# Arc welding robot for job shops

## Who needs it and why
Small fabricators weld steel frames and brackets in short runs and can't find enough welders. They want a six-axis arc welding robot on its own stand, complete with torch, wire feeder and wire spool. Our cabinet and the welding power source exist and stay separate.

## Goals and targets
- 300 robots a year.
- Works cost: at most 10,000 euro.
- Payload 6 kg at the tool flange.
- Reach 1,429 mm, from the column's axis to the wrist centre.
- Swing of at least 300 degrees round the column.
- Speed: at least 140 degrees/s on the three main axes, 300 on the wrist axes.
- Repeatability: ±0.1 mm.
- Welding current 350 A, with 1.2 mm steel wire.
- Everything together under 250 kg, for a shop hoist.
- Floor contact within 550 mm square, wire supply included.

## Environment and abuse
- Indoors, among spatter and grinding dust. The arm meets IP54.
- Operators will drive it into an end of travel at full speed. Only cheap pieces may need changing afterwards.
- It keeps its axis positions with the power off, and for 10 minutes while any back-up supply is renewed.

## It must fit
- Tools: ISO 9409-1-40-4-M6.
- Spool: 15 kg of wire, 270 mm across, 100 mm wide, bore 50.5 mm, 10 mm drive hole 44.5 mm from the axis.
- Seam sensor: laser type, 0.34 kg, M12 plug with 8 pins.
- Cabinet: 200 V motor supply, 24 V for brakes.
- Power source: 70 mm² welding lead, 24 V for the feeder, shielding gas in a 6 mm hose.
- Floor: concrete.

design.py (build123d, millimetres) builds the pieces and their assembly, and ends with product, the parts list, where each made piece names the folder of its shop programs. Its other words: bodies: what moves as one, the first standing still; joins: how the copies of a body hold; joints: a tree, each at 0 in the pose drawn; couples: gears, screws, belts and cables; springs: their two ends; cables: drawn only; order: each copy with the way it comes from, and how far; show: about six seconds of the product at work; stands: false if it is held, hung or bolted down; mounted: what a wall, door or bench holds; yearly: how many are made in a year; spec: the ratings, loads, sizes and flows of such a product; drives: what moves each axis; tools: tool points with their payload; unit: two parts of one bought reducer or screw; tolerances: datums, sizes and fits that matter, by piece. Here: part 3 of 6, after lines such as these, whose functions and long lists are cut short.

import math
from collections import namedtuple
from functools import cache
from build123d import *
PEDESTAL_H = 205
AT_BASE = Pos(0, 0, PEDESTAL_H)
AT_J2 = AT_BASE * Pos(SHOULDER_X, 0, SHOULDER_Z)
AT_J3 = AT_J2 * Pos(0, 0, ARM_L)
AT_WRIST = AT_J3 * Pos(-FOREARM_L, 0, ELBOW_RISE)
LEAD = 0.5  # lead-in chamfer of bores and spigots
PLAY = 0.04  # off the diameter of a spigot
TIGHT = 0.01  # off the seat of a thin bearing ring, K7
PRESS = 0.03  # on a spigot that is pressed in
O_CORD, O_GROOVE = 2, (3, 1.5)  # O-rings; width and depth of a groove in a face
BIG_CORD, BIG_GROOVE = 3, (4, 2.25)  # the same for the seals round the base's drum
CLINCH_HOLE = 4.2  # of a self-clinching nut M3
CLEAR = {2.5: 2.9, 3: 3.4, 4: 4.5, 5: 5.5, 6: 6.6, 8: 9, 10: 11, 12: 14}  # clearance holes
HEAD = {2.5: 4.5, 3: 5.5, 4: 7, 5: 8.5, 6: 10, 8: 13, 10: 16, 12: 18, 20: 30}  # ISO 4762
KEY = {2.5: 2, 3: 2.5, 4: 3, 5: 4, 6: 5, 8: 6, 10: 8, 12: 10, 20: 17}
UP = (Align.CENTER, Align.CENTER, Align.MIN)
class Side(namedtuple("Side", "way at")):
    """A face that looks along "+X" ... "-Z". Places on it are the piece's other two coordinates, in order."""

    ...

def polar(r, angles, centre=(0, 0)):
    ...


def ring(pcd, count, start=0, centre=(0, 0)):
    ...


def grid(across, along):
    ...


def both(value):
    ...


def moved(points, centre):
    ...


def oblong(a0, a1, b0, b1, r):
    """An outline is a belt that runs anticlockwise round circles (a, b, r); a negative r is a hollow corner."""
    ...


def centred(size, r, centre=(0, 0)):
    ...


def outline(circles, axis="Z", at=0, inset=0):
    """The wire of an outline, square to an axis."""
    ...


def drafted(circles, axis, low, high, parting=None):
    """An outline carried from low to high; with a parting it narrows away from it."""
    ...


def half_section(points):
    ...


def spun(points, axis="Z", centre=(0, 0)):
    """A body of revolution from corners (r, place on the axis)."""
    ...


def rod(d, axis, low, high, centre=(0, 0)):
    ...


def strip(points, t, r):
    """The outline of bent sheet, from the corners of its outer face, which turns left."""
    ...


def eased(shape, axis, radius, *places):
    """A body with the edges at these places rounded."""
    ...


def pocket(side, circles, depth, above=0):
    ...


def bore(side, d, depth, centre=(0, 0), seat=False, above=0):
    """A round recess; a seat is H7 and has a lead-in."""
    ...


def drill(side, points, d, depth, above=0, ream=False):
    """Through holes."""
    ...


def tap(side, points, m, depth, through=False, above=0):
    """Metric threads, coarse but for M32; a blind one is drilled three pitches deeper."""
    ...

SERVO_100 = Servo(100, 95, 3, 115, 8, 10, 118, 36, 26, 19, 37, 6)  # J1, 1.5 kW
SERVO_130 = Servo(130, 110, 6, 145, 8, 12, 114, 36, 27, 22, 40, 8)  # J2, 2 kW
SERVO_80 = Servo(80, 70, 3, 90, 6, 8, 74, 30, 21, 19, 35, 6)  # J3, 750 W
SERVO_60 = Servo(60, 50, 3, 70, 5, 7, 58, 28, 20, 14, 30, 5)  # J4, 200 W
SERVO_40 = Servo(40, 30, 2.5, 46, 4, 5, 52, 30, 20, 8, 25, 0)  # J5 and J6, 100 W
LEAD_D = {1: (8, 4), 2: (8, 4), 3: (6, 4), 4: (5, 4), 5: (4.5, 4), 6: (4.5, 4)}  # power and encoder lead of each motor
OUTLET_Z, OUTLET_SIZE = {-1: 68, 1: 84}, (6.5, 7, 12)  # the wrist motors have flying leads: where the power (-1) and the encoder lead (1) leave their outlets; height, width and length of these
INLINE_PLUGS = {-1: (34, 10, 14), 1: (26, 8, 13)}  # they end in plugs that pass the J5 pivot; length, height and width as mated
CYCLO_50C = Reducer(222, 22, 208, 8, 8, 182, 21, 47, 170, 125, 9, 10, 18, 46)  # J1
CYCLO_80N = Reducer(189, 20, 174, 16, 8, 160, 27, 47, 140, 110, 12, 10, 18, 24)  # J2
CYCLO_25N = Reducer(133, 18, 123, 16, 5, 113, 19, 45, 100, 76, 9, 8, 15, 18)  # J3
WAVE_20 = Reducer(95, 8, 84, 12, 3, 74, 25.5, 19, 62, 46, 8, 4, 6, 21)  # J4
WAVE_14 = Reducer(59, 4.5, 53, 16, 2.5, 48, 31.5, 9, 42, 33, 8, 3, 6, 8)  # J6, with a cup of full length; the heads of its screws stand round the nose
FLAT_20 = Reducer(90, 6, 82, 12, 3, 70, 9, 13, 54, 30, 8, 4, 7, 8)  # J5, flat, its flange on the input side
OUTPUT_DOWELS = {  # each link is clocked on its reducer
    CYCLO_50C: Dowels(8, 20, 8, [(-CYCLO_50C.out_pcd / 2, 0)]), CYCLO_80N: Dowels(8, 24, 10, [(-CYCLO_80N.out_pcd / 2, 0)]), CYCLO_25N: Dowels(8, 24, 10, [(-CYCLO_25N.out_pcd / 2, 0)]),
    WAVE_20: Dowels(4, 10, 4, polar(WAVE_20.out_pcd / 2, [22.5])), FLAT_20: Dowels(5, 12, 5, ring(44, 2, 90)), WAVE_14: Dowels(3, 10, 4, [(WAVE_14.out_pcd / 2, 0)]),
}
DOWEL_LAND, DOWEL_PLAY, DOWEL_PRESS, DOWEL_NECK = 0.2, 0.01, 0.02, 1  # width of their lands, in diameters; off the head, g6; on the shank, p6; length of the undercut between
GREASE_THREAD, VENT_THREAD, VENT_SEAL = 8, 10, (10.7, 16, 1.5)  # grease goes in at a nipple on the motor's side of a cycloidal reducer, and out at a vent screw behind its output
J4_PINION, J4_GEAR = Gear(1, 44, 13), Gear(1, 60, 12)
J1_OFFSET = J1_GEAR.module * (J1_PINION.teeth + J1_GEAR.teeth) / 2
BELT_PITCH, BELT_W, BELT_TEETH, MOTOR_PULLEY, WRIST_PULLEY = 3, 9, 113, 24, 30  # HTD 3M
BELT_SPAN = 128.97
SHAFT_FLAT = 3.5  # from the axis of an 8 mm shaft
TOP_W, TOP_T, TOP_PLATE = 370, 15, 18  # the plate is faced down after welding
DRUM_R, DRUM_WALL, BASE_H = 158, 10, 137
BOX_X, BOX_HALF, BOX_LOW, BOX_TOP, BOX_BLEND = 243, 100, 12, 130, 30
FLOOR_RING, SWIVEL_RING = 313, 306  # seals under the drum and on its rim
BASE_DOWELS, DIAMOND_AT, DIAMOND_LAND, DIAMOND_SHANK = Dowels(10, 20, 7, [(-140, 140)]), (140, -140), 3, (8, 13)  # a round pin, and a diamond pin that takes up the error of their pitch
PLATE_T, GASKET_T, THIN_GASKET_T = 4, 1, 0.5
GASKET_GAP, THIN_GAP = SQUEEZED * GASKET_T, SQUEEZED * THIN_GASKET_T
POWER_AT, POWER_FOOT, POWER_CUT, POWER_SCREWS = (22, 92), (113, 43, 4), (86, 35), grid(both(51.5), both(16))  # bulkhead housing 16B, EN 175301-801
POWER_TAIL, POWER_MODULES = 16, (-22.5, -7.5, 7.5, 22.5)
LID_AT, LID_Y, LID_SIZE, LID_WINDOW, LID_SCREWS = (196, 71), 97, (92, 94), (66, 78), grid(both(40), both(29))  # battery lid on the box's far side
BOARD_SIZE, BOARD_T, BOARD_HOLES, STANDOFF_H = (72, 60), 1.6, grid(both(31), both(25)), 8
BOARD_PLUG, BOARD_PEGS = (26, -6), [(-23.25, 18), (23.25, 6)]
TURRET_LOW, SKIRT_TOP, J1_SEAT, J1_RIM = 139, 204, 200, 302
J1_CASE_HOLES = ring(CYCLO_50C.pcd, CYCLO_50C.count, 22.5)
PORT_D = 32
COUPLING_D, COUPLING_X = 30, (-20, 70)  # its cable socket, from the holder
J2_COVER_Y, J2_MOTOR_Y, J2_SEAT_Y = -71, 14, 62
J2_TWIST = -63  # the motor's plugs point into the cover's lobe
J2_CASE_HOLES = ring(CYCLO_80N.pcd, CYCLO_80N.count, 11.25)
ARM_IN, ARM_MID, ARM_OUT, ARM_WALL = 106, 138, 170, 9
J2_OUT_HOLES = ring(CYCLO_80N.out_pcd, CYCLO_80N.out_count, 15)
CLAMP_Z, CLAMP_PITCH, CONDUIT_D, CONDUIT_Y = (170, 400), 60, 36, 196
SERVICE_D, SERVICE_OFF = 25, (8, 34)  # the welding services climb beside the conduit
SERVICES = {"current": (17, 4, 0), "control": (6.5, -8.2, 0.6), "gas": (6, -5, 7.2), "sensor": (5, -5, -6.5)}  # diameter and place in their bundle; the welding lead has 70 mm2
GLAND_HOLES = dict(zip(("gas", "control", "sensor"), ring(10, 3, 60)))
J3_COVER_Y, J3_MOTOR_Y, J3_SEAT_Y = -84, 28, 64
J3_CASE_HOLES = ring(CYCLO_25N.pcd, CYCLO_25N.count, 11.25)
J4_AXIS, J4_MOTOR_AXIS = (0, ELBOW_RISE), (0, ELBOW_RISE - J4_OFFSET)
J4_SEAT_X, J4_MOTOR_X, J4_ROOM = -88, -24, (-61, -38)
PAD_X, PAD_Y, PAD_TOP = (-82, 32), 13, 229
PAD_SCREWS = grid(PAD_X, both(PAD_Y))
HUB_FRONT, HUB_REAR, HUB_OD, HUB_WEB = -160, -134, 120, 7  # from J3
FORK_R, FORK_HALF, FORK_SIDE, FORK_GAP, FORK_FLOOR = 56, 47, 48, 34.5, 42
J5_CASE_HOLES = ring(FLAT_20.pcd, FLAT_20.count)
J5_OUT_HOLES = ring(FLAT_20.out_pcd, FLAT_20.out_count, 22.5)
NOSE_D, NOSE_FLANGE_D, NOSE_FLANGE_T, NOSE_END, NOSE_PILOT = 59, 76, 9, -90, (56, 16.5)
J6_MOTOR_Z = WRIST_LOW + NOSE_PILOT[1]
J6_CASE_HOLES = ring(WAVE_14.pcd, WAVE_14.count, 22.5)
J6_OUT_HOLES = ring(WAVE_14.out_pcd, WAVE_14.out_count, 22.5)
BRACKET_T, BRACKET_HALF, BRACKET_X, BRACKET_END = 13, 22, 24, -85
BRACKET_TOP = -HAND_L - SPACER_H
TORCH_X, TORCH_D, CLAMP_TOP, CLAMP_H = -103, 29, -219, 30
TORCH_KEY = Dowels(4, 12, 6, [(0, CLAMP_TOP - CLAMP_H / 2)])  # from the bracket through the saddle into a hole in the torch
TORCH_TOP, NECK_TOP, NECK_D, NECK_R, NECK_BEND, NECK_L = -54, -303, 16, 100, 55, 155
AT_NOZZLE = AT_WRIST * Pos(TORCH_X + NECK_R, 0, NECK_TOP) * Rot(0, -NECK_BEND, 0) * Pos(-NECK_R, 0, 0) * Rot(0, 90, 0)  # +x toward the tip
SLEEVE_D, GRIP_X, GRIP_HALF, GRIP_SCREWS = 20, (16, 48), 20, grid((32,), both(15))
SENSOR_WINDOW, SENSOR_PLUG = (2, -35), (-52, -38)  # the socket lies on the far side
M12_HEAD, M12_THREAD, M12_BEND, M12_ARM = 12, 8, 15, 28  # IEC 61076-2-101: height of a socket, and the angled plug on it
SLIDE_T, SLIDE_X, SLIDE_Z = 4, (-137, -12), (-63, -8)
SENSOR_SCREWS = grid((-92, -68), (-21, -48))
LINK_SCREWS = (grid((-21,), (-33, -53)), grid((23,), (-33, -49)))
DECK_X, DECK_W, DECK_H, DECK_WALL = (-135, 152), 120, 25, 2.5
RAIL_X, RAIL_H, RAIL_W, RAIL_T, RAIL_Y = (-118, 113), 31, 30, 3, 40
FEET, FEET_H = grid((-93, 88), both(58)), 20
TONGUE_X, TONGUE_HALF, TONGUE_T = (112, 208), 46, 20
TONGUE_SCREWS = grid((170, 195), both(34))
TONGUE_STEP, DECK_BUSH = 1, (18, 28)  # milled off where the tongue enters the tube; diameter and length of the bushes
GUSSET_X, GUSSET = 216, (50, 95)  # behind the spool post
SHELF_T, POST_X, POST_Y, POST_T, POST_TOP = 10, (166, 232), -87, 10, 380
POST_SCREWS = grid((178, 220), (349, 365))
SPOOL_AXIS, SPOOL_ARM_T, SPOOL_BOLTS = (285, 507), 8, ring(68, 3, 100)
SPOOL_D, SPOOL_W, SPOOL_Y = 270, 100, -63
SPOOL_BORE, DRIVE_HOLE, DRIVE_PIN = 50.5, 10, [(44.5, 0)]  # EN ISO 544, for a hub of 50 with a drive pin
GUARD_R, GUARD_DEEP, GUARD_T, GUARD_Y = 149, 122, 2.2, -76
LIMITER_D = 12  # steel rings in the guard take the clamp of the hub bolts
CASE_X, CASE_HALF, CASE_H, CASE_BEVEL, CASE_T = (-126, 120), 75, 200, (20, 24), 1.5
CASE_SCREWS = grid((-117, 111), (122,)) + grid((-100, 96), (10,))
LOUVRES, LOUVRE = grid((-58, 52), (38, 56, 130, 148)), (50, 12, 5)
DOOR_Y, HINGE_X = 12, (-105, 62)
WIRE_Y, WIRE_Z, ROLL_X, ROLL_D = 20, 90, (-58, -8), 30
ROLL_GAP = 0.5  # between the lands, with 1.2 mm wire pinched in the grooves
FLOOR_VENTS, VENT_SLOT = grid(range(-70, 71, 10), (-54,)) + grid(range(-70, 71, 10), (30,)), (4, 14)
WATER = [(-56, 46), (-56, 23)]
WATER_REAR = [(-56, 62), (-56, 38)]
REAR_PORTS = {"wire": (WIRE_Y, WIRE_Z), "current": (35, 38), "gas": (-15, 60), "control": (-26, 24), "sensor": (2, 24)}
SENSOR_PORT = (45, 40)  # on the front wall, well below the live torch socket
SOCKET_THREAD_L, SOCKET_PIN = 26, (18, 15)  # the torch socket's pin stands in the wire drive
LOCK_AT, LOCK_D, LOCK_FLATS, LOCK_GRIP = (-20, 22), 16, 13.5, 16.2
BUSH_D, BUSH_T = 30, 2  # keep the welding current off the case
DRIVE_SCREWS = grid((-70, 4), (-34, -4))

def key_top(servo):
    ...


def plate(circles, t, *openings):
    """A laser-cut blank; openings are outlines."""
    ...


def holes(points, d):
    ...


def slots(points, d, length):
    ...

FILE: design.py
def make_sensor_slide():
    with BuildPart() as slide:
        add(plate(oblong(*SLIDE_X, *SLIDE_Z, 2), SLIDE_T, *slots([(-82, z) for z in {b for a, b in SENSOR_SCREWS}], CLEAR[4], 88)))
        tap(Side("+Z", SLIDE_T), LINK_SCREWS[0], 4, SLIDE_T, through=True)
    return slide.part


def make_sensor_link():
    """The cross slot sets the sensor's distance from the nozzle."""
    (x, high), (_, low) = LINK_SCREWS[0]
    return plate(oblong(-30, 31, -62, -24, 6), SLIDE_T, [(x, low - 2, CLEAR[4] / 2), (x, high + 2, CLEAR[4] / 2)], *holes(LINK_SCREWS[1], CLEAR[4]))


def tongue_blank():
    return plate(oblong(*TONGUE_X, *both(TONGUE_HALF), 4), TONGUE_T)


def make_platform_tongue():
    with BuildPart() as tongue:
        add(tongue_blank())
        pocket(Side("+Z", TONGUE_T), oblong(TONGUE_X[0] - 12, DECK_X[1], *both(TONGUE_HALF + 12), 10), TONGUE_STEP)
        tap(Side("+Z", TONGUE_T), TONGUE_SCREWS, 6, TONGUE_T, through=True)
    return tongue.part


def make_spool_gusset():
    """Braces the post against the swing of J1; its corner is cut off to clear the post's weld."""
    wide, high = GUSSET
    return plate([(a, b, 0) for a, b in ((8, 0), (wide, 0), (wide, 8), (8, high), (0, high), (0, 8))], POST_T)


def make_spool_shelf():
    front = DECK_X[1] + 2
    with BuildPart() as shelf:
        add(plate([(326, -94, 6), (326, 64, 6), (front + 6, 64, 6), (front + 6, -50, 6), (POST_X[0] + 2, -94, 6)], SHELF_T))
        drill(Side("+Z", SHELF_T), TONGUE_SCREWS, CLEAR[6], SHELF_T)
    return shelf.part


def make_spool_post():
    with BuildPart() as post:
        add(plate(oblong(*POST_X, PAD_TOP + DECK_WALL, POST_TOP, 1), POST_T))
        tap(Side("+Z", POST_T), POST_SCREWS, 8, POST_T, through=True)
    return post.part


def make_spool_arm():
    spare = ring(68, 3, 40, SPOOL_AXIS)
    return plate([(226, 344, 6), (253, 366, -20), (315, 453, -15), (*SPOOL_AXIS, 45), (188, 376, 22), (172, 344, 6)], SPOOL_ARM_T,
                 *holes(POST_SCREWS + moved(SPOOL_BOLTS, SPOOL_AXIS), CLEAR[8]), *holes(spare, 8), *holes(ring(40, 3, 40, SPOOL_AXIS), 6))


def make_battery_board():
    return plate(centred(BOARD_SIZE, 5), BOARD_T, *holes(BOARD_HOLES, 3.2), *holes(BOARD_PEGS, 2.6))


# ================================================================ platform and feeder case
DECK_R, DECK_ROW = 4, grid(range(DECK_X[0] + 10, DECK_X[1], 19), (DECK_H / 2 + 2,))


def make_platform():
    with BuildPart() as deck:
        with BuildSketch(Plane.YZ.offset(DECK_X[0])):
            with Locations((0, DECK_H / 2)):
                RectangleRounded(DECK_W, DECK_H, DECK_R)
                RectangleRounded(DECK_W - 2 * DECK_WALL, DECK_H - 2 * DECK_WALL, DECK_R - DECK_WALL, mode=Mode.SUBTRACT)
        extrude(amount=DECK_X[1] - DECK_X[0])
        drill(Side("+Z", DECK_H), PAD_SCREWS, DECK_BUSH[0], DECK_H)
        drill(Side("-Y", -DECK_W / 2), DECK_ROW, 5, DECK_WALL)
        drill(Side("+Y", DECK_W / 2), DECK_ROW, 5, DECK_WALL)
    return deck.part


def punch_out(side, points, d, t):
    """Holes that are cut in the flat."""
    add([rod(d, side.way[1], *sorted((side.at, side.below(t).at)), p) for p in points], mode=Mode.SUBTRACT)


RAIL_MID = sum(RAIL_X) / 2


def make_feeder_rail():
    """About the middle of its length; the flanges point to +y."""
    with BuildPart() as rail:
        add(drafted(strip([(RAIL_W, RAIL_H), (0, RAIL_H), (0, 0), (RAIL_W, 0)], RAIL_T, RAIL_T), "X", *(x - RAIL_MID for x in RAIL_X)))
        punch_out(Side("+Z", RAIL_H), [(x - RAIL_MID, y - RAIL_Y) for x, y in FEET if y > 0], CLEAR[8], RAIL_T)
    return rail.part


FITTING_D = {"torch": 26, "wire": 12, "current": 20, "gas": 12, "control": 16, "sensor": 12, "water": 12}  # threads


def make_feeder_chassis():
    t, (front, rear), (wide, deep) = CASE_T, CASE_X, CASE_BEVEL
    front, rear, half, top = front + t, rear - t, CASE_HALF - t, CASE_H - t - 0.5
    edge = half - 2 * t
    with BuildPart() as chassis:
        add(drafted(strip([(front, top), (front, 0), (rear, 0), (rear, top)], t, t), "Y", -edge, edge))
        add(drafted([(edge + 1, -1, 0), (edge + 1, top - deep, 0), (edge + 1 - wide, top, 0), (wide - edge - 1, top, 0), (-edge - 1, top - deep, 0), (-edge - 1, -1, 0)], "X", front, rear), mode=Mode.INTERSECT)
        add(drafted(strip([(-half, 18), (-half, 0), (half, 0), (half, 18)], t, t), "X", front + 10, rear - 10))  # skirts
        add(drafted(strip([(front + 18, half), (front, half), (front, -half), (front + 18, -half)], t, t), "Z", 108, 136))  # tabs
        add(drafted(strip([(rear - 18, -half), (rear, -half), (rear, half), (rear - 18, half)], t, t), "Z", 108, 136))
        punch_out(Side("-Z", 0), FEET, CLEAR[8], t)
        punch_out(Side("-Z", 0), DRIVE_SCREWS, CLEAR[6], t)
        punch_out(Side("-X", front), [(WIRE_Y, WIRE_Z)], BUSH_D + 0.5, t)
        punch_out(Side("-X", front), WATER, FITTING_D["water"] + 0.5, t)
        punch_out(Side("-X", front), [SENSOR_PORT], FITTING_D["sensor"] + 0.5, t)
        add([drafted([(x, y + end, VENT_SLOT[0] / 2) for end in both(VENT_SLOT[1] / 2)], "Z", 0, t) for x, y in FLOOR_VENTS], mode=Mode.SUBTRACT)
        punch_out(Side("+X", rear), WATER_REAR, FITTING_D["water"] + 0.5, t)
        for name, place in REAR_PORTS.items():
            punch_out(Side("+X", rear), [place], FITTING_D[name] + 0.5, t)
        x, catch = LOCK_AT[0], CASE_HALF - LOCK_GRIP + 0.5
        add(drafted(oblong(x - 25, x + 9, catch - 4, catch, 1), "Z", 0, t), mode=Mode.SUBTRACT)  # slot of the lock's cam
        add(drafted(oblong(x - 34, x + 14, 9, 30, 2), "Y", half - t, half), mode=Mode.SUBTRACT)  # way for the lock
        drill(Side("-Y", -half), CASE_SCREWS, CLINCH_HOLE, t)
    return chassis.part


def louvre(drop):
    """A hood on z = 0 that is open toward -y."""
    length, wide, high = LOUVRE
    base = Wire.make_polygon([(x, y, -drop) for x, y in ((-length / 2, -wide / 2), (length / 2, -wide / 2), (length / 2, wide / 2), (-length / 2, wide / 2))])
    lip = [Vector(x, -wide / 2, high - drop) for x in both(length / 2 - high)]
    a, b, c, d = (Vector(x, y, -drop) for x, y in ((-length / 2, -wide / 2), (length / 2, -wide / 2), (length / 2, wide / 2), (-length / 2, wide / 2)))
    return Solid(Shell([Face(base), *(Face(Wire.make_polygon(f)) for f in ((a, b, lip[1], lip[0]), (b, c, lip[1]), (c, d, lip[0], lip[1]), (d, a, lip[0])))])).fix()


HINGE_SCREWS = [grid([x + dx for x in HINGE_X for dx in both(11)], (DOOR_Y + dy,)) for dy in both(11)]


def make_feeder_cover():
    side, (wide, deep) = Side("-Y", -CASE_HALF), CASE_BEVEL
    with BuildPart() as cover:
        add(drafted(strip([(DOOR_Y - 1, CASE_H), (wide - CASE_HALF, CASE_H), (-CASE_HALF, CASE_H - deep), (-CASE_HALF, 0)], CASE_T, CASE_T), "X", *CASE_X))
        add([louvre(0).moved(side.place(*p)) for p in LOUVRES])
        add([louvre(CASE_T).moved(side.place(*p)) for p in LOUVRES], mode=Mode.SUBTRACT)
        punch_out(side, CASE_SCREWS, CLEAR[3], CASE_T)
        drill(Side("+Z", CASE_H), HINGE_SCREWS[0], CLINCH_HOLE, CASE_T)
    return cover.part


def make_feeder_door():
    t, (wide, deep), (front, rear) = CASE_T, CASE_BEVEL, (CASE_X[0] - 1, CASE_X[1] + 1)
    with BuildPart() as door:
        add(drafted(strip([(CASE_HALF, 0), (CASE_HALF, CASE_H - deep), (CASE_HALF - wide, CASE_H), (DOOR_Y + 1, CASE_H)], t, t), "X", front + 2 * t, rear - 2 * t))
        add(drafted(strip([(rear, 40), (rear, CASE_HALF), (front, CASE_HALF), (front, 40)], t, t), "Z", 122, CASE_H - deep - 5))  # returns over the end walls
        add(drafted(strip([(rear, 60), (rear, CASE_HALF), (front, CASE_HALF), (front, 60)], t, t), "Z", 4, 122))
        flats = drafted(oblong(*(LOCK_AT[0] + v for v in both(LOCK_FLATS / 2 + 0.1)), 0, 2 * LOCK_AT[1], 0), "Y", CASE_HALF - t, CASE_HALF)
        add(rod(LOCK_D + 0.2, "Y", CASE_HALF - t, CASE_HALF, LOCK_AT) & flats, mode=Mode.SUBTRACT)
        drill(Side("+Z", CASE_H), HINGE_SCREWS[1], CLINCH_HOLE, t)
    return door.part


GUARD_FLARE, GUARD_LIP, GUARD_OPEN = 6, 36, (90, 215)  # the wire leaves between these angles


def guard_shape(wall, deep=GUARD_DEEP):
    shape = spun([(0, wall), (GUARD_R - wall, wall), (GUARD_R - wall + GUARD_FLARE * deep / GUARD_DEEP, deep), (0, deep)])
    return eased(shape, "Z", 14 - wall, wall)


def make_spool_guard():
    with BuildPart() as guard:
        add(guard_shape(0))
        add(guard_shape(GUARD_T), mode=Mode.SUBTRACT)
        first, last = GUARD_OPEN
        add(Solid.revolve(half_section([(100, GUARD_LIP), (200, GUARD_LIP), (200, GUARD_DEEP + 1), (100, GUARD_DEEP + 1)]), last - first, Axis.Z).rotate(Axis.Z, first), mode=Mode.SUBTRACT)
        drill(Side("+Z", GUARD_T), [(a, -b) for a, b in SPOOL_BOLTS], LIMITER_D + 0.5, GUARD_T)
    return guard.part


# ================================================================ bought pieces
def turned(points, *holes):
    """A round bought piece; holes are (side, points, diameter, depth)."""
    with BuildPart() as part:
        revolve(half_section(points), Axis.Z)
        for side, places, d, depth in holes:
            drill(side, places, d, depth)
    return part.part


def hexagon(across, low, high):
    return drafted([(*p, 0) for p in ring(across / math.cos(math.pi / 6), 6)], "Z", low, high)


@cache
def make_screw(standard, d, length):
    head, high = {"ISO4762": (HEAD[d], d), "ISO7380": (1.9 * d, 0.55 * d), "ISO4017": (d, 0.66 * d), "ISO4026": (d, 0)}[standard]
    with BuildPart() as screw:
        top = {"ISO7380": [(head / 2, 0), (head / 2, 0.15 * high), (0.45 * head, 0.4 * high), (0.2 * head, high)], "ISO4762": [(head / 2, 0), (head / 2, high, 0.1 * d)]}.get(standard, [])
        revolve(half_section([(0, -length), (d / 2, -length, 0.12 * d), (d / 2, 0), *top, (0, high * bool(top))]), Axis.Z)
        if standard == "ISO4017":
            add(hexagon(HEAD[d], 0, high))
        else:
            add(hexagon(KEY[d] * (1 if standard == "ISO4762" else 0.6), high - 0.5 * (high or d), high), mode=Mode.SUBTRACT)
    return screw.part


@cache
def make_nut(d, across, high):
    with BuildPart() as nut:
        add(hexagon(across, 0, high))
        Hole(d / 2)
    return nut.part


def make_ring(inside, outside, high):
    return turned([(inside / 2, 0), (outside / 2, 0), (outside / 2, high), (inside / 2, high)])


def make_shaft_seal(shaft, outside, wide):
    """The lip and the rubber jacket are drawn free, into shaft and seat."""
    r, o = shaft / 2 - 0.2, outside / 2 + 0.1
    return turned([(r + 1, 0), (o, 0), (o, wide, LEAD), (o - 1.5, wide), (o - 1.5, 1.5), (r + 2, 1.5), (r + 2, wide - 1.5), (r, wide - 2), (r, wide - 3)])


def make_bearing_ring(size, outer):
    inside, outside, wide = size
    mid = (inside + outside) / 4
    a, b = (mid + 0.03, outside / 2) if outer else (inside / 2, mid - 0.03)
    return turned([(a, 0, 0.3), (b, 0, 0.3), (b, wide, 0.3), (a, wide, 0.3)])


def make_o_ring(middle, cord=O_CORD):
    with BuildPart() as seal:
        Torus(middle / 2, cord / 2)
    return seal.part


def make_swivel_seal():
    """Its foot sits in the base's rim on z = 0; the lip leans outward and is drawn free, into the turret."""
    r, (wide, deep), top = SWIVEL_RING / 2, BIG_GROOVE, TURRET_LOW - BASE_H + 0.4
    inner, outer = r - wide / 2 - 0.1, r + wide / 2 + 0.1
    return turned([(inner, -deep), (outer, -deep), (outer, 0), (r - 0.5, 0), (outer, top), (outer - 1.2, top), (inner, 0)])


@cache
def make_dowel(d, length):
    return turned([(0, 0), (d / 2, 0, 0.1 * d), (d / 2, length, 0.1 * d), (0, length)])


def make_pull_dowel(d, length):
    """ISO 8735, m6; it is set with retaining compound of medium strength, and the thread in its upper end takes a puller."""
    r = (d + TIGHT) / 2
    return turned([(0, 0), (r, 0, 0.1 * d), (r, length, 0.1 * d), (0, length)], (Side("+Z", length), [(0, 0)], round(0.6 * d), d))


def reliefs(d, land, low, high):
    """What is ground off both sides of a diamond pin's head."""
    return [drafted([(way * a, way * b, 0) for a, b in ((land / 2, d / 2), (d / 3, 0), (land / 2, -d / 2), (d, -d / 2), (d, d / 2))], "Z", low, high) for way in both(1)]


@cache
def make_diamond_dowel(d, length, out, shank):
    """The shank is pressed in with the flats toward the joint's axis; the head bears only along y."""
    r, head, neck = ((shank or d) + DOWEL_PRESS) / 2, (d - DOWEL_PLAY) / 2, length - out
    step = [(head, neck)] if shank else [(r - LEAD, neck), (r - LEAD, neck + DOWEL_NECK), (head, neck + DOWEL_NECK)]
    with BuildPart() as pin:
        revolve(half_section([(0, 0), (r, 0, 0.1 * d), (r, neck), *step, (head, length, 0.1 * d), (0, length)]), Axis.Z)
        add(reliefs(d, DOWEL_LAND * d, neck, length), mode=Mode.SUBTRACT)
    return pin.part


def make_diamond_pin():
    """From its shoulder; the shank is pressed in, the head is relieved on both sides and bears only along y."""
    (d, _, out, *_), (shank, length) = BASE_DOWELS, DIAMOND_SHANK
    r, head = (shank + PRESS) / 2, d / 2 - 0.005
    with BuildPart() as pin:
        revolve(half_section([(0, -length), (r, -length, LEAD), (r, 0), (head, 0), (head, out, 1), (0, out)]), Axis.Z)
        add(reliefs(d, DIAMOND_LAND, 0, out), mode=Mode.SUBTRACT)
    return pin.part


def make_anchor_stud():
    return turned([(0, 0), (6, 0), (6, 30, 1), (4, 30), (4, 38, LEAD), (0, 38)])


# ---------------------------------------------------------------- AC servo motors: flange on z = 0, shaft to -z
def servo_body(s, low, high):
    return drafted([(*p, 0) for p in ring((s.pcd - HEAD[s.screw] - 2) / math.cos(math.pi / 8), 8, 22.5)], "Z", low, high) & drafted(oblong(*both(s.square / 2), *both(s.square / 2), 0), "Z", low, high)


SMALL_FLAT = (SERVO_40.pcd - HEAD[SERVO_40.screw] - 2) / 2


def outlet(side):
    """The moulded outlet of a wrist motor's flying lead."""
    (high, wide, length), (_, y, z) = OUTLET_SIZE, plug_at(SERVO_40, side)[0]
    return drafted(oblong(SMALL_FLAT - 4, SMALL_FLAT + high, y - wide / 2, y + wide / 2, 1), "Z", z, z + length)


def end_screw(s):
    return 6 if s.shaft > 12 else 3


def plug_at(s, side):
    """Where the power (-1) and the encoder (1) lead leave, and their way."""
    if s.square < 60:
        return (SMALL_FLAT + OUTLET_SIZE[0] / 2, -4 * side, OUTLET_Z[side]), (0, 0, -1)
    return (s.square / 2 + (6 if s.square < 80 else 8), 9 * side, s.stator + 2), (0, 0, -1)


def make_servo_frame(s):
    half = s.square / 2
    with BuildPart() as frame:
        add(drafted(oblong(-half, half, -half, half, s.square * (0.175 if s.square > 70 else 0.12)), "Z", 0, s.flange))
        add(spun([(0, -s.pilot_h), ((s.pilot - PLAY) / 2, -s.pilot_h, LEAD), ((s.pilot - PLAY) / 2, 0), (0, 0)]))
        add(servo_body(s, s.flange, s.stator))
        drill(Side("-Z", 0), ring(s.pcd, 4, 45), CLEAR[s.screw], s.flange)
        add([rod(s.shaft + 0.1, "Z", -s.pilot_h, s.stator), rod(half + 1, "Z", s.flange + 4, s.stator - 6)], mode=Mode.SUBTRACT)
    return frame.part


def make_servo_rotor(s):
    r, drum = s.shaft / 2 - 0.005, s.square / 4
    with BuildPart() as rotor:
        revolve(half_section([(0, -s.shaft_l), (r, -s.shaft_l, LEAD), (r, s.flange + 4.3), (drum, s.flange + 4.3), (drum, s.stator - 6.3), (r, s.stator - 6.3), (r, s.stator + s.brake + 6), (0, s.stator + s.brake + 6)]), Axis.Z)
        if s.key:
            add(drafted(oblong(0, key_top(s), *both(s.key / 2 - 0.01), 0), "Z", 1 - s.shaft_l, -s.pilot_h - 3))
        else:
            add(drafted(oblong(SHAFT_FLAT, s.shaft, *both(s.shaft), 0), "Z", -s.shaft_l, -4), mode=Mode.SUBTRACT)
        drill(Side("-Z", -s.shaft_l), [(0, 0)], end_screw(s), 2.5 * end_screw(s))
    return rotor.part


def make_servo_brake(s):
    with BuildPart() as brake:
        add(servo_body(s, s.stator, s.stator + s.brake))
        add(rod(s.shaft + 0.1, "Z", s.stator, s.stator + s.brake), mode=Mode.SUBTRACT)
        if s.square >= 60:
            add(drafted(oblong(s.square / 2 - 3, 2 * plug_at(s, 1)[0][0] - s.square / 2 - 1, -18, 18, 2), "Z", s.stator + 2, s.stator + s.brake - 2))
        else:
            add(outlet(-1))
    return brake.part


def make_servo_encoder(s):
    r, low = s.square * (0.33 if s.square > 70 else 0.43), s.stator + s.brake
    with BuildPart() as encoder:
        revolve(half_section([(s.shaft / 2 + 0.5, low), (r, low), (r, low + s.encoder, 2), (0, low + s.encoder), (0, low + 7), (s.shaft / 2 + 0.5, low + 7)]), Axis.Z)
        if s.square < 60:
            add(outlet(1))
    return encoder.part


def make_motor_tie():
    """Round the J6 motor and its two leads, on z = 0."""
    corners = [(*p, 0.05) for p in ring(2 * SMALL_FLAT / math.cos(math.pi / 8), 8, 22.5)]
    leads = [(*plug_at(SERVO_40, side)[0][:2], LEAD_D[6][side > 0] / 2) for side in (1, -1)]
    way = [*leads, *corners[1:-1]]
    with BuildPart() as tie:
        extrude(Face(outline(way, inset=-1.2), [outline(way)]), 3.6, dir=(0, 0, 1))
        add(drafted(oblong(-SMALL_FLAT - 4.7, -SMALL_FLAT - 0.1, -3.2, 3.2, 1), "Z", -1.3, 4.9))  # head
    return tie.part


def make_inline_plug(side):
    """Plug and socket as mated, along x, with the latch on top."""
    length, high, wide = INLINE_PLUGS[side]
    with BuildPart() as plug:
        add(drafted(centred((high, wide), 1), "X", *both(length / 2)))
        add(drafted(oblong(high / 2 - 1, high / 2 + 2, -2, 2, 0.5), "X", -5, 5))
    return plug.part


# ---------------------------------------------------------------- reducers
def floor_z(g):
    return (13 if g is CYCLO_80N else 10 if g.depth > 18 else 5) - g.depth


def make_reducer_case(g, mouth):
    """The ring gear with the main bearings; mouth is the bore that the input runs in."""
    r, top = (g.body - PLAY * (2 if g is CYCLO_50C else 1)) / 2, max(g.flange, g.out_z - 4)
    groove = [(r, -8.4), (r - 1.6, -8.4), (r - 1.6, -5.6), (r, -5.6)] if g.body > 100 else []
    upper = [(g.body / 2, g.flange), (g.body / 2, top, LEAD)] if top > g.flange else []
    with BuildPart() as case:
        revolve(half_section([(mouth / 2 + 0.05, -g.depth), (r, -g.depth, LEAD), *groove, (r, 0), (g.od / 2, 0), (g.od / 2, g.flange, LEAD), *upper, (g.out_d / 2 + 0.03, top), (g.out_d / 2 + 0.03, floor_z(g)), (mouth / 2 + 0.05, floor_z(g))]), Axis.Z)
        drill(Side("+Z", g.flange), case_holes(g), CLEAR[g.screw], g.flange)
    return case.part

def case_holes(g):
    return {CYCLO_50C: J1_CASE_HOLES, CYCLO_80N: J2_CASE_HOLES, CYCLO_25N: J3_CASE_HOLES, WAVE_14: J6_CASE_HOLES}.get(g, ring(g.pcd, g.count))


def out_holes(g):
    return {CYCLO_80N: J2_OUT_HOLES, FLAT_20: J5_OUT_HOLES, WAVE_14: J6_OUT_HOLES}.get(g, ring(g.out_pcd, g.out_count))


def output_face(g):
    """The threads and dowel holes of an output."""
    face, pins = Side("+Z", g.out_z), OUTPUT_DOWELS[g]
    return (face, out_holes(g), g.out_screw, g.out_depth), (face, pins.points, pins.d + 0.02, pins.out + 1)


def make_reducer_output(g, inner, step):
    """The carrier; the input reaches into it up to step."""
    r, low = (g.out_d - PLAY) / 2, floor_z(g) + 0.2
    return turned([(inner / 2 + 0.05, low), (r, low), (r, g.out_z, LEAD), (g.bore / 2, g.out_z), (g.bore / 2, step + 0.2), (inner / 2 + 0.05, step + 0.2)], *output_face(g))


def sleeve_of(s, gap):
    """Diameter, shaft end and top of the input that sits on a motor whose flange lies gap below the reducer's seat."""
    return s.shaft + (14 if s.key else 10), s.shaft_l - gap, s.shaft_l - gap + (8 if s.key else 4)


def make_reducer_sleeve(s, gap):
    (d, end, top), low = sleeve_of(s, gap), s.pilot_h + 2 - gap
    with BuildPart() as sleeve:
        revolve(half_section([(s.shaft / 2, low, LEAD), (d / 2, low), (d / 2, top), (CLEAR[end_screw(s)] / 2, top), (CLEAR[end_screw(s)] / 2, end), (s.shaft / 2, end)]), Axis.Z)
        if s.key:
            add(drafted(oblong(0, key_top(s) + 0.3, *both(s.key / 2), 0), "Z", low, end), mode=Mode.SUBTRACT)
        else:
            add(drafted(oblong(SHAFT_FLAT + 0.02, s.shaft / 2 + 1, -3, 3, 0), "Z", low + LEAD, end))
    return sleeve.part


def make_reducer_hollow_input(g, flange_d, pilot, pcd, screw):
    low, neck, r = -g.depth - 6, g.bore / 2 + 3, (flange_d - PLAY) / 2
    return turned([(g.bore / 2, low), (r, low, LEAD), (r, floor_z(g) - 0.2), (neck, floor_z(g) - 0.2), (neck, g.out_z - 6), (g.bore / 2, g.out_z - 6)], (Side("-Z", low), ring(pcd, 6), screw, 2 * screw))


def make_flat_reducer_case():
    g = FLAT_20
    return turned([(4.05, -8), (30, -8, 1), (30, -g.flange), (g.od / 2, -g.flange, LEAD), (g.od / 2, 0), ((g.body - PLAY) / 2, 0), ((g.body - PLAY) / 2, g.depth - 0.5, LEAD), (g.out_d / 2 + 0.03, g.depth - 0.5), (g.out_d / 2 + 0.03, -5), (4.05, -5)],
                  (Side("+Z", 0), J5_CASE_HOLES, CLEAR[g.screw], g.flange))


def make_flat_reducer_output():
    g = FLAT_20
    return turned([(0, 1), ((g.out_d - PLAY) / 2, 1), ((g.out_d - PLAY) / 2, g.out_z, LEAD), (0, g.out_z)], *output_face(g))


def make_flat_reducer_input():
    with BuildPart() as shaft:
        revolve(half_section([(0, -27), (3.995, -27, LEAD), (3.995, -4.8), (25, -4.8), (25, 0.8), (0, 0.8)]), Axis.Z)
        add(drafted(oblong(SHAFT_FLAT, 8, -8, 8, 0), "Z", -27, -9), mode=Mode.SUBTRACT)
    return shaft.part


# ---------------------------------------------------------------- HTD 3M belt drive
PULLEY_HUB, PULLEY_FLANGE, PULLEY_FACE, BELT_LAND, BELT_BACK = 7.5, 1.2, 10.3, 0.381, 0.799
BELT_TOOTH = [(0.354, 1.148), (0.653, 0.944), (0.877, 0.553), (1.1, 0)]


def pitch_radius(teeth):
    return teeth * BELT_PITCH / math.tau


def belt_point(s, out):
    """The point s along the belt, clockwise from the top of the wrist pulley, and out from its pitch line."""
    r1, r2 = pitch_radius(WRIST_PULLEY), pitch_radius(MOTOR_PULLEY)
    a = math.asin((r1 - r2) / BELT_SPAN)
    run, wrap = BELT_SPAN * math.cos(a), r2 * (math.pi - 2 * a)
    if s < run:
        return (r1 + out) * math.sin(a) + s * math.cos(a), (r1 + out) * math.cos(a) - s * math.sin(a)
    if s < run + wrap:
        return polar(r2 + out, [math.degrees(math.pi / 2 - a - (s - run) / r2)], (BELT_SPAN, 0))[0]
    if s < 2 * run + wrap:
        s -= run + wrap
        return BELT_SPAN + (r2 + out) * math.sin(a) - s * math.cos(a), -(r2 + out) * math.cos(a) - s * math.sin(a)
    return polar(r1 + out, [math.degrees(a - math.pi / 2 - (s - 2 * run - wrap) / r1)])[0]


def make_belt():
    tooth = [(-u, h) for u, h in BELT_TOOTH[::-1]] + BELT_TOOTH
    inside = Wire.make_polygon([belt_point((k + 0.5) * BELT_PITCH + u, -BELT_LAND - h) for k in range(BELT_TEETH) for u, h in tooth])
    with BuildPart() as belt:
        extrude(Face(outline([(0, 0, pitch_radius(WRIST_PULLEY) + BELT_BACK), (BELT_SPAN, 0, pitch_radius(MOTOR_PULLEY) + BELT_BACK)]), [inside]), BELT_W, dir=(0, 0, 1))
    return belt.part


def pulley_turn(teeth):
    """The angle at which a pulley's grooves take the belt's teeth."""
    x, y = belt_point((50.5 if teeth == MOTOR_PULLEY else 105.5) * BELT_PITCH, 0)
    return math.degrees(math.atan2(y, x - BELT_SPAN * (teeth == MOTOR_PULLEY)))


def make_pulley(teeth):
    r, low = pitch_radius(teeth) - BELT_LAND, PULLEY_HUB + PULLEY_FLANGE
    with BuildPart() as pulley:
        revolve(half_section([(4, 0), (8, 0), (8, PULLEY_HUB), (r + 2, PULLEY_HUB), (r + 2, low), (r, low), (r, low + PULLEY_FACE), (r + 2, low + PULLEY_FACE), (r + 2, low + PULLEY_FACE + PULLEY_FLANGE), (4, low + PULLEY_FACE + PULLEY_FLANGE)]), Axis.Z)
        with BuildSketch(Plane.XY.offset(low)):
            with PolarLocations(r - 0.2, teeth):
                Circle(1.08)
        extrude(amount=PULLEY_FACE, mode=Mode.SUBTRACT)
        for way in ("+X", "+Y"):
            drill(Side(way, 8), [(0, PULLEY_HUB / 2)], 4, 5)
    return pulley.part


# ---------------------------------------------------------------- fittings: panel face on z = 0, thread to -z
def make_fitting(d, tail, head_d, head_l, square=0, bore=0):
    with BuildPart() as fitting:
        revolve(half_section([(0, -tail), (d / 2, -tail, LEAD), (d / 2, 0), (head_d / 2, 0), (head_d / 2, head_l, 1), (0, head_l)]), Axis.Z)
        if square:
            add(drafted(oblong(*both(square / 2), *both(square / 2), 4), "Z", 0, 0.55 * head_l))
        else:
            add(hexagon(head_d, 0, 0.25 * head_l))
        if bore:
            Hole(bore / 2)
    return fitting.part


def make_sensor_socket():
    with BuildPart() as socket:
        add(make_fitting(FITTING_D["sensor"], 12, 16, M12_HEAD))
        drill(Side("+Z", M12_HEAD), [(0, 0)], 12, M12_THREAD + 1)
    return socket.part


def make_sensor_plug():
    """From the mouth of its socket; the lead leaves along +x."""
    with BuildPart() as plug:
        revolve(half_section([(0, -M12_THREAD), (6, -M12_THREAD, LEAD), (6, 0), (7.5, 0, LEAD), (7.5, 8, LEAD), (6.5, 8), (6.5, M12_BEND + 6.5, 2), (0, M12_BEND + 6.5)]), Axis.Z)
        add(spun([(0, 0), (5.5, 0), (5.5, M12_ARM - 10), (3.5, M12_ARM), (0, M12_ARM)], "X", (0, M12_BEND)))
    return plug.part


def make_water_coupling():
    """A hexagon body, the sliding sleeve, and the hose nipple that it locks."""
    with BuildPart() as coupling:
        revolve(half_section([(0, -12), (6, -12, LEAD), (6, 0), (6.5, 0), (6.5, 12), (8.5, 12, LEAD), (8.5, 24, LEAD), (7.5, 24), (7.5, 28, 1), (4, 28), (4, 31), (5.5, 31), (5.5, 36, LEAD), (0, 36)]), Axis.Z)
        add(hexagon(17, 0, 8))
    return coupling.part


def make_current_coupling():
    """Cable socket for the power source's lead, EN 60974-12, along x from its holder."""
    (front, rear), r = COUPLING_X, COUPLING_D / 2
    with BuildPart() as coupling:
        add(spun([(0, front), (SERVICES["current"][0] / 2 + 2, front), (r, front + 9), (r, rear, 2), (0, rear)], "X"))
        drill(Side("+X", rear), [(0, 0)], 13, 30)
    return coupling.part


def make_power_socket():
    """Bulkhead housing with its locking lever and a frame of four modules."""
    (wide, high, t), (cut_w, cut_h) = POWER_FOOT, POWER_CUT
    with BuildPart() as socket:
        add([drafted(centred((wide, high), 4), "Z", 0, t), drafted(centred((93, high), 5), "Z", t, 29), drafted(centred((cut_w - 4, cut_h - 1), 3), "Z", -POWER_TAIL, 0)])
        add(drafted(centred(POWER_CUT, 3), "Z", 14, 29), mode=Mode.SUBTRACT)
        add([drafted(centred((14, 32), 1, (x, 0)), "Z", 14, 27) for x in POWER_MODULES])
        add(drafted(strip([(-48, 0), (-48, -27), (48, -27), (48, 0)], 2, 2), "Z", 18, 26))
        drill(Side("+Z", t), POWER_SCREWS, CLEAR[4], t)
    return socket.part


def make_torch_socket():
    (d, length), tail = SOCKET_PIN, SOCKET_THREAD_L
    with BuildPart() as socket:
        add(make_fitting(FITTING_D["torch"], tail, 34, 16))
        add(spun([(0, -tail - length), ((d - PLAY) / 2, -tail - length, LEAD), ((d - PLAY) / 2, -tail), (0, -tail)]))
        drill(Side("+Z", 16), [(0, 0)], 12, 12)
        Hole(1.5)
    return socket.part


def make_gas_valve():
    with BuildPart() as valve:
        add(rod(FITTING_D["gas"], "Z", 0, 20))
        add(drafted(oblong(-11, 11, -11, 11, 2), "Z", -34, 0))
        add(rod(24, "Y", 9, 42, (0, -18)))  # coil
    return valve.part


def make_grease_nipple():
    with BuildPart() as nipple:
        revolve(half_section([(0, -6), (GREASE_THREAD / 2, -6, LEAD), (GREASE_THREAD / 2, 0), (2.2, 3), (2.2, 6), (3.25, 7.5), (2, 10), (0, 10)]), Axis.Z)
        add(hexagon(9, 0, 3))
    return nipple.part


def make_standoff(m, across, high, stud):
    with BuildPart() as standoff:
        add(hexagon(across, 0, high))
        add(rod(m, "Z", -stud, 0))
        drill(Side("+Z", high), [(0, 0)], m, 2 * m)
    return standoff.part


def make_p_clip(d, high, reach, screw):
    """Its tab lies on z = 0 about the screw; the leads run along x, high above it and reach to +y."""
    with BuildPart() as clip:
        add([rod(2 * high - 0.4, "X", -6, 6, (reach, high)), drafted(oblong(-screw - 1, reach, 0, 2, 0), "X", -6, 6)])
        add(rod(d, "X", -6, 6, (reach, high)), mode=Mode.SUBTRACT)
        drill(Side("+Z", 2), [(0, 0)], CLEAR[screw], 2)
    return clip.part


def make_service_gland():
    with BuildPart() as gland:
        add(make_fitting(PORT_D, 8, 36, 22))
        for name, place in GLAND_HOLES.items():
            drill(Side("+Z", 22), [place], SERVICES[name][0], 30)
    return gland.part


LUG_END = (26.5, 0, 5.8)


def make_ring_terminal():
    with BuildPart() as terminal:
        add(drafted([(0, 0, 6), (7, 0, 2)], "Z", 0, 1))
        add([drafted(oblong(6, 9, -1.5, 1.5, 0), "Z", 0.5, 4), rod(6.7, "X", 7, LUG_END[0], LUG_END[1:])])
        drill(Side("+Z", 1), [(0, 0)], 6.4, 1)
    return terminal.part


def make_clinch_nut():
    return turned([(1.5, -0.9), (CLINCH_HOLE / 2, -0.9), (CLINCH_HOLE / 2, 0), (3.15, 0), (3.15, 1.5), (1.5, 1.5)])


def make_lock_barrel():
    """Cam lock 16 x 16: the door's face on z = 0; locked, the cam points to +x."""
    with BuildPart() as barrel:
        add(rod(LOCK_D, "Z", -16, 0) & drafted(oblong(-9, 9, *both(LOCK_FLATS / 2), 0), "Z", -16, 0))
        add(spun([(0, 0), (9.5, 0), (9.5, 2, 1), (0, 2)]))
        Hole(5.55)
    return barrel.part


def make_lock_plug():
    with BuildPart() as plug:
        add([rod(11, "Z", -LOCK_GRIP, 2), rod(7, "Z", -LOCK_GRIP - 4, -LOCK_GRIP)])
        add(drafted(oblong(-3.3, 3.3, -1, 1, 0), "Z", -14, 2), mode=Mode.SUBTRACT)
    return plug.part


def make_lock_cam():
    return plate([(0, 0, 6.5), (27, -3.5, 3), (27, 3.5, 3)], 2, [(0, 0, 3.5)])


def make_insulating_bush():
    r, t = FITTING_D["torch"] / 2 + 0.1, BUSH_T
    return turned([(r, -CASE_T), (BUSH_D / 2, -CASE_T), (BUSH_D / 2, 0), (20, 0), (20, t), (r, t)])


def make_saddle(pitch, *eyes):
    """A holder on z = 0; what it carries runs along y through eyes (x, z, diameter), the lowest first."""
    foot = eyes[0][2] / 2 + 1.5
    with BuildPart() as saddle:
        add(drafted(centred((pitch + 16, 20), 3), "Z", 0, 6))
        add(drafted([(*eyes[0][:2], foot + 3), (-foot, 3, 2), (foot, 3, 2)], "Y", -10, 10))
        for x, z, d in eyes[1:]:
            add(rod(d + 9, "Y", -10, 10, (x, z)))
        add([rod(d, "Y", -10, 10, (x, z)) for x, z, d in eyes], mode=Mode.SUBTRACT)
        drill(Side("+Z", 6), grid(both(pitch / 2), (0,)), CLEAR[6], 6)
    return saddle.part


def make_conduit_clamp():
    high = CONDUIT_Y - ARM_OUT + 1.5
    return make_saddle(CLAMP_PITCH, (0, high, CONDUIT_D), (SERVICE_OFF[0], high + SERVICE_OFF[1], SERVICE_D))


def make_insulator():
    return turned([(0, -18), (4, -18, LEAD), (4, 0), (12, 0, 1), (12, FEET_H, 1), (4, FEET_H), (4, FEET_H - 12), (0, FEET_H - 12)])


def make_hinge_leaf(way):
    """Half of a butt hinge whose pin lies along x, 3 above the sheet; way is the side of the leaf."""
    with BuildPart() as leaf:
        add(drafted(oblong(-18, 18, *sorted((3.3 * way, 17 * way)), 0), "Z", 0, 2))
        for a, b in ((-18, -6.2), (6.2, 18)) if way < 0 else ((-6, 6),):
            add([rod(6, "X", a, b, (0, 3)), drafted(oblong(a, b, *sorted((0, 4 * way)), 0), "Z", 0, 2)])
        add(rod(3 if way < 0 else 3.1, "X", -18, 18, (0, 3)), mode=Mode.ADD if way < 0 else Mode.SUBTRACT)
        drill(Side("+Z", 2), grid(both(11), (11 * way,)), CLEAR[3], 2)
    return leaf.part


# ---------------------------------------------------------------- wire drive, in the case's coordinates
FEED_AXIS = (sum(ROLL_X) / 2, WIRE_Z - 32)
DRIVE_ROLLS, PRESS_ROLLS = (grid(ROLL_X, (WIRE_Z + half,)) for half in both((ROLL_D + ROLL_GAP) / 2))
LEVER_Y, LEVER_Z, LEVER_T, LEVER_PIVOT, LEVER_L = 15, 127, 10, 7, 43  # pressure arms: their middle, depth, pivot from the drive's middle, pivot to spring
SPRING_WIRE, SPRING_D, SPRING_COILS = 2, 10, 7
SPRING_FREE, SPRING_FITTED = 25, 22  # 30 N a mm: 90 N on the arm, 215 N on the wire
SPRING_Z = LEVER_Z + LEVER_T / 2
NOSE_X = CASE_X[0] + CASE_T - BUSH_T + SOCKET_THREAD_L + 1  # where the seat of the torch socket begins
PIN_SCREW = (NOSE_X + 7, WIRE_Z)


def make_wire_drive():
    x, z = FEED_AXIS
    knob = SPRING_Z + SPRING_FITTED
    with BuildPart() as drive:
        add([drafted(oblong(x - 58, x + 58, 36, 96, 6), "Y", -6, 4), drafted(oblong(x - 58, x + 58, 36, 135, 6), "Y", -6, -1)])  # plate
        add([rod(66, "Y", -46, -6, FEED_AXIS), rod(52, "X", x + 10, 70, (-34, 104)), drafted(oblong(x, x + 40, 60, 120, 8), "Y", -36, -5)])  # worm gearbox and motor
        add(drafted(oblong(-78, 12, -42, 4, 3), "Z", CASE_T, 40))  # foot
        add([rod(10, "Y", 4, 28, p) for p in DRIVE_ROLLS])  # axles
        for side in both(1):
            post = x + side * (LEVER_PIVOT + LEVER_L)
            add(drafted(oblong(post - 6, post + 6, -2, 28, 2), "Z", 78, LEVER_Z - LEVER_T / 2 - 0.4))  # guide post; the arm falls on it when the wire is out
            add([rod(5, "Z", 110, knob, (post, LEVER_Y)), rod(16, "Z", knob, knob + 14, (post, LEVER_Y))])  # tension rod and knob
            add(spun([(0, -1), (2.5, -1), (2.5, 31), (4, 31), (4, 32), (0, 32)], "Y", (x + side * LEVER_PIVOT, LEVER_Z)))  # pivot
        add(drafted(oblong(x - 6, x + 6, 4, 26, 2), "Z", WIRE_Z - 6, WIRE_Z + 6))  # centre guide
        add(drafted(oblong(0, WIRE_Y + 16, WIRE_Z - 16, WIRE_Z + 16, 4), "X", NOSE_X, x - 45))  # seat of the torch socket
        add([rod(3, "X", x - 60, x + 60, (WIRE_Y, WIRE_Z)), rod(10.1, "Y", -30, 4, FEED_AXIS)], mode=Mode.SUBTRACT)
        bore(Side("-X", NOSE_X), *SOCKET_PIN, (WIRE_Y, WIRE_Z), seat=True)
        drill(Side("+Y", WIRE_Y + 16), [PIN_SCREW], 6, 10)
        drill(Side("-Z", CASE_T), DRIVE_SCREWS, 6, 12)
    return drive.part


def make_pressure_arm():
    """From its pivot along +x: a clevis with the press roll's axle, and a fork under the spring."""
    roll, half = (ROLL_X[1] - FEED_AXIS[0] - LEVER_PIVOT, PRESS_ROLLS[1][1] - LEVER_Z), LEVER_T / 2
    with BuildPart() as arm:
        add(drafted(oblong(-5, LEVER_L + 8, -half, half, 2), "Y", -15.5, 15.5))
        add([drafted([(*roll, 7), (roll[0] + 10, 0, 3), (roll[0] - 10, 0, 3)], "Y", *sorted((11 * side, 15.5 * side))) for side in both(1)])
        add(rod(10, "Y", -11, 11, roll))
        add([rod(5.1, "Y", -16, 16), drafted(slots([(LEVER_L + 5, 0)], 6, 12)[0], "Z", -half, half)], mode=Mode.SUBTRACT)
    return arm.part


def make_pressure_spring():
    coil = Edge.make_helix(SPRING_FITTED / SPRING_COILS, SPRING_FITTED, SPRING_D / 2)
    with BuildPart() as spring:
        with BuildSketch(Plane(coil @ 0, z_dir=coil % 0)):
            Circle(SPRING_WIRE / 2)
        sweep(path=coil, is_frenet=True)
        Box(2 * SPRING_D, 2 * SPRING_D, SPRING_FITTED, align=UP, mode=Mode.INTERSECT)  # ground ends
    return spring.part


def make_feed_pinion():
    return turned([(0, -29.8), (5, -29.8), (5, 4.3), (14.6, 4.3), (14.6, 13), (0, 13)])


def make_feed_roll():
    r = ROLL_D / 2
    return turned([(5.05, 4.3), (r + 0.1, 4.3), (r + 0.1, 13), (r, 13), (r, WIRE_Y - 0.8), (r - 0.4, WIRE_Y), (r, WIRE_Y + 0.8), (r, 25.7, LEAD), (5.05, 25.7)])


# ---------------------------------------------------------------- spool and hub, along z from the guard's inside
HUB_FLANGE_T, HUB_FLANGE_R, HUB_PIN_Z = 9, 41, 17.5  # the last from the spool to the pin that guards its nut
SPOOL_Z = SPOOL_Y - GUARD_Y - GUARD_T


def make_spool_spindle():
    return turned([(0, 0), (HUB_FLANGE_R, 0), (HUB_FLANGE_R, HUB_FLANGE_T), (15, HUB_FLANGE_T), (15, SPOOL_Z + SPOOL_W), (19, SPOOL_Z + SPOOL_W), (19, SPOOL_Z + SPOOL_W + 8), (0, SPOOL_Z + SPOOL_W + 8)],
                  (Side("-Z", 0), [(a, -b) for a, b in SPOOL_BOLTS], 8, HUB_FLANGE_T))


def make_spool_sleeve():
    """It runs on the brake; its pin drives the spool, so that spool, sleeve and nut turn as one."""
    end, rim_r = SPOOL_Z + SPOOL_W, HUB_FLANGE_R + 0.5
    with BuildPart() as sleeve:
        revolve(half_section([(15.05, HUB_FLANGE_T + 0.1), (rim_r, HUB_FLANGE_T + 0.1), (rim_r, 2), (54, 2), (54, SPOOL_Z), (25, SPOOL_Z), (25, end + HUB_PIN_Z + 7, 1), (20, end + HUB_PIN_Z + 7), (20, end - 0.1), (15.05, end - 0.1)]), Axis.Z)
        add(spun([(0, SPOOL_Z), (DRIVE_HOLE / 2 - 0.3, SPOOL_Z), (DRIVE_HOLE / 2 - 0.3, SPOOL_Z + 20, 1), (0, SPOOL_Z + 20)], "Z", DRIVE_PIN[0]))
        drill(Side("+X", 25), [(0, end + HUB_PIN_Z)], 6.2, 50)
    return sleeve.part


def make_spool_pin():
    """From its shoulder; a sprung ball keeps it in the sleeve, and the ring is drawn fast to it."""
    with BuildPart() as pin:
        revolve(half_section([(0, -57), (3, -57, 1), (3, 0), (5, 0), (5, 2), (3, 2), (3, 10, 1), (0, 10)]), Axis.Z)
        with Locations((2.3, 0, -51.5)):
            Sphere(1.25)
        with Locations(Location((0, 0, 19), (0, 90, 0))):
            Torus(11.75, 0.75)
    return pin.part


def make_spool():
    r, core = SPOOL_D / 2, 70
    with BuildPart() as spool:
        revolve(half_section([(SPOOL_BORE / 2, 0), (r, 0), (r, 6), (core, 6), (core, SPOOL_W - 6), (r, SPOOL_W - 6), (r, SPOOL_W), (SPOOL_BORE / 2, SPOOL_W)]), Axis.Z)
        for z in (0, SPOOL_W - 3):  # ribbed cheeks
            add([drafted([(*polar(rad, [a + side])[0], 0) for rad, side in ((56, -5), (r - 5, -6.5), (r - 5, 6.5), (56, 5))], "Z", z, z + 3) for a in range(0, 360, 15)], mode=Mode.SUBTRACT)
        drill(Side("-Z", 0), DRIVE_PIN, DRIVE_HOLE, SPOOL_W)
    return spool.part


# ---------------------------------------------------------------- torch
AT_GRIP, BEND_GUARD_L = Pos(0, 0, 22) * Rot(-4, 0, 0), 110  # the cable's weight draws both down
AT_BEND_GUARD = AT_GRIP * Pos(0, 0, 124) * Rot(-7, 0, 0)


def make_torch_plug():
    """Central connector with its nut, grip and ribbed bend guard, along z from the socket."""
    ribs = [p for k in range(10) for p in ((17 - 0.4 * k, 11 * k + 5), (17 - 0.4 * k, 11 * k + 11), (14.5 - 0.3 * k, 11 * k + 11), (14.5 - 0.3 * k, 11 * k + 16))][:-2]
    with BuildPart() as plug:
        revolve(half_section([(0, -10), (6, -10), (6, 0), (22, 0, 2), (22, 22, 2), (0, 22)]), Axis.Z)
        add([rod(4, "Z", 4, 22, p) for p in ring(46, 16)], mode=Mode.SUBTRACT)  # flutes of the nut
        add(AT_GRIP * spun([(0, -4), (19.5, -4), (18.5, 106), (20.5, 106), (20.5, 124, 2), (0, 124)]))
        add(AT_BEND_GUARD * spun([(0, -4), (17, -4), *ribs[1:], (0, BEND_GUARD_L)]))
    return plug.part


def make_torch_body():
    r = TORCH_D / 2
    with BuildPart() as body:
        revolve(half_section([(0, NECK_TOP + 3), (r - 0.5, NECK_TOP + 3, 1), (r - 0.5, CLAMP_TOP - CLAMP_H - 1), (r, CLAMP_TOP - CLAMP_H - 1), (r, -140), (12.5, -90), (11, -88), (11, -85), (13.5, -85), (13.5, -81), (12, -81), (12, TORCH_TOP, 1), (0, TORCH_TOP)]), Axis.Z)
        add(drafted(oblong(10, 16, -8, -3, 1), "Z", -85, -81))  # head of the band on the cable's boot
        drill(Side("+X", r), TORCH_KEY.points, TORCH_KEY.d + 0.05, TORCH_KEY.out + TORCH_X + r - BRACKET_END + 0.5)
    return body.part


def make_torch_neck():
    with BuildPart() as neck:
        add(rod(NECK_D, "Z", 0, 3))
        with BuildSketch():
            Circle(NECK_D / 2)
        revolve(axis=Axis((NECK_R, 0, 0), (0, -1, 0)), revolution_arc=NECK_BEND)
    return neck.part


def make_torch_sleeve():
    return turned([(0, 0), (SLEEVE_D / 2, 0, 1), (SLEEVE_D / 2, 64, 1), (0, 64)])


def make_gas_diffuser():
    return turned([(0, 64), (9.5, 64), (9.5, 86), (6, 86), (6, 118), (0, 118)])


def make_contact_tip():
    return turned([(0, 118), (4, 118), (4, NECK_L - 8), (2.5, NECK_L - 1), (0.6, NECK_L - 1), (0.6, NECK_L + 12), (0, NECK_L + 12)])


def make_gas_nozzle():
    with BuildPart() as nozzle:
        revolve(half_section([(6, 86), (10, 86, LEAD), (10, NECK_L - 20), (9.3, NECK_L), (8, NECK_L), (8, 100), (6, 100)]), Axis.Z)
        add([drafted(oblong(-8, 8, *sorted((9 * side, 11 * side)), 0), "Z", 108, 120) for side in both(1)], mode=Mode.SUBTRACT)  # spanner flats
    return nozzle.part


SENSOR_Y = (SLIDE_T - GRIP_HALF, 20)
SENSOR_SOCKET = Side("+Y", SENSOR_Y[1] + 4)


def make_seam_sensor():
    with BuildPart() as sensor:
        add(drafted([(-36, -46, 2), (-36, -11, 2), (-133, -11, 2), (-133, -60, 2), (-50, -60, 2)], "Y", *SENSOR_Y))
        add([spun([(0, -150), (7, -150, 1), (7, -145), (6, -145), (6, -134), (0, -134)], "X", (2, z)) for z in (-25, -47)])  # capped ports for cooling air
        add(rod(16, "Y", SENSOR_Y[1], SENSOR_SOCKET.at, SENSOR_PLUG))  # M12 socket
        drill(SENSOR_SOCKET, [SENSOR_PLUG], 12, M12_THREAD + 1)
        add(drafted(centred((18, 20), 2, SENSOR_WINDOW), "X", -35, -33), mode=Mode.SUBTRACT)  # window of laser and camera
        drill(Side("-Y", SENSOR_Y[0]), SENSOR_SCREWS, 4, 8)
    return sensor.part


# ================================================================ where the units sit
def on(home, way, at, a=0, b=0, twist=0):
    return home * Side(way, at).place(a, b) * Rot(0, 0, twist)


def flat(home, axis, at):
    """For a blank that is drawn in the other two coordinates: it lies from at toward +X, -Y or +Z."""
    return on(home, "-Y" if axis == "Y" else "+" + axis, at)


AT_TOP, AT_TUBE = Pos(0, 0, PEDESTAL_H - TOP_T), on(AT_J3, "-X", HUB_FRONT, *J4_AXIS)
AT_DECK = AT_J3 * Pos(0, 0, PAD_TOP)
AT_BRACKET, AT_CLAMP = AT_WRIST * Pos(0, 0, BRACKET_TOP), AT_WRIST * Pos(TORCH_X, 0, CLAMP_TOP)
AT_SPOOL = on(AT_J3, "+Y", GUARD_Y + GUARD_T, *SPOOL_AXIS)
AT_AXLE = AT_NOZZLE * Rot(0, 90, 0)
PLATE_X = BOX_X + GASKET_GAP + PLATE_T
AT_BOARD = on(AT_BASE, "-Y", LID_Y + GASKET_GAP - STANDOFF_H, *LID_AT, 90)
REDUCERS = {1: on(AT_BASE, "-Z", TURRET_LOW), 2: on(AT_J2, "+Y", J2_SEAT_Y), 3: on(AT_J3, "+Y", J3_SEAT_Y), 4: on(AT_J3, "-X", J4_SEAT_X, *J4_AXIS), 5: on(AT_WRIST, "+Y", -FORK_FLOOR), 6: on(AT_WRIST, "-Z", NOSE_END)}
MOTORS = {1: on(AT_BASE, "+Z", J1_SEAT, J1_OFFSET, 0, 180), 2: on(AT_J2, "-Y", J2_MOTOR_Y, 0, 0, J2_TWIST), 3: on(AT_J3, "-Y", J3_MOTOR_Y, 0, 0, 90),
          4: on(AT_J3, "+X", J4_MOTOR_X, *J4_MOTOR_AXIS, 90), 5: on(AT_WRIST, "+Y", -FORK_FLOOR, BELT_SPAN, 0), 6: on(AT_WRIST, "+Z", J6_MOTOR_Z)}
SERVOS = {1: SERVO_100, 2: SERVO_130, 3: SERVO_80, 4: SERVO_60, 5: SERVO_40, 6: SERVO_40}
GEARS = {1: CYCLO_50C, 2: CYCLO_80N, 3: CYCLO_25N, 4: WAVE_20, 5: FLAT_20, 6: WAVE_14}
GAPS = {2: J2_SEAT_Y - J2_MOTOR_Y, 3: J3_SEAT_Y - J3_MOTOR_Y, 6: J6_MOTOR_Z - NOSE_END}

ROTORS = {k: m * Rot(0, 0, {1: 180, 4: 180 / J4_PINION.teeth, 5: -pulley_turn(MOTOR_PULLEY)}.get(k, 0)) for k, m in MOTORS.items()}  # the teeth stand in mesh
SLEEVES = {k: ROTORS[k] * Rot(180, 0, 0) * Pos(0, 0, gap) for k, gap in GAPS.items()}
INPUT_END = {k: GEARS[k].depth + 6 for k in (1, 4)}
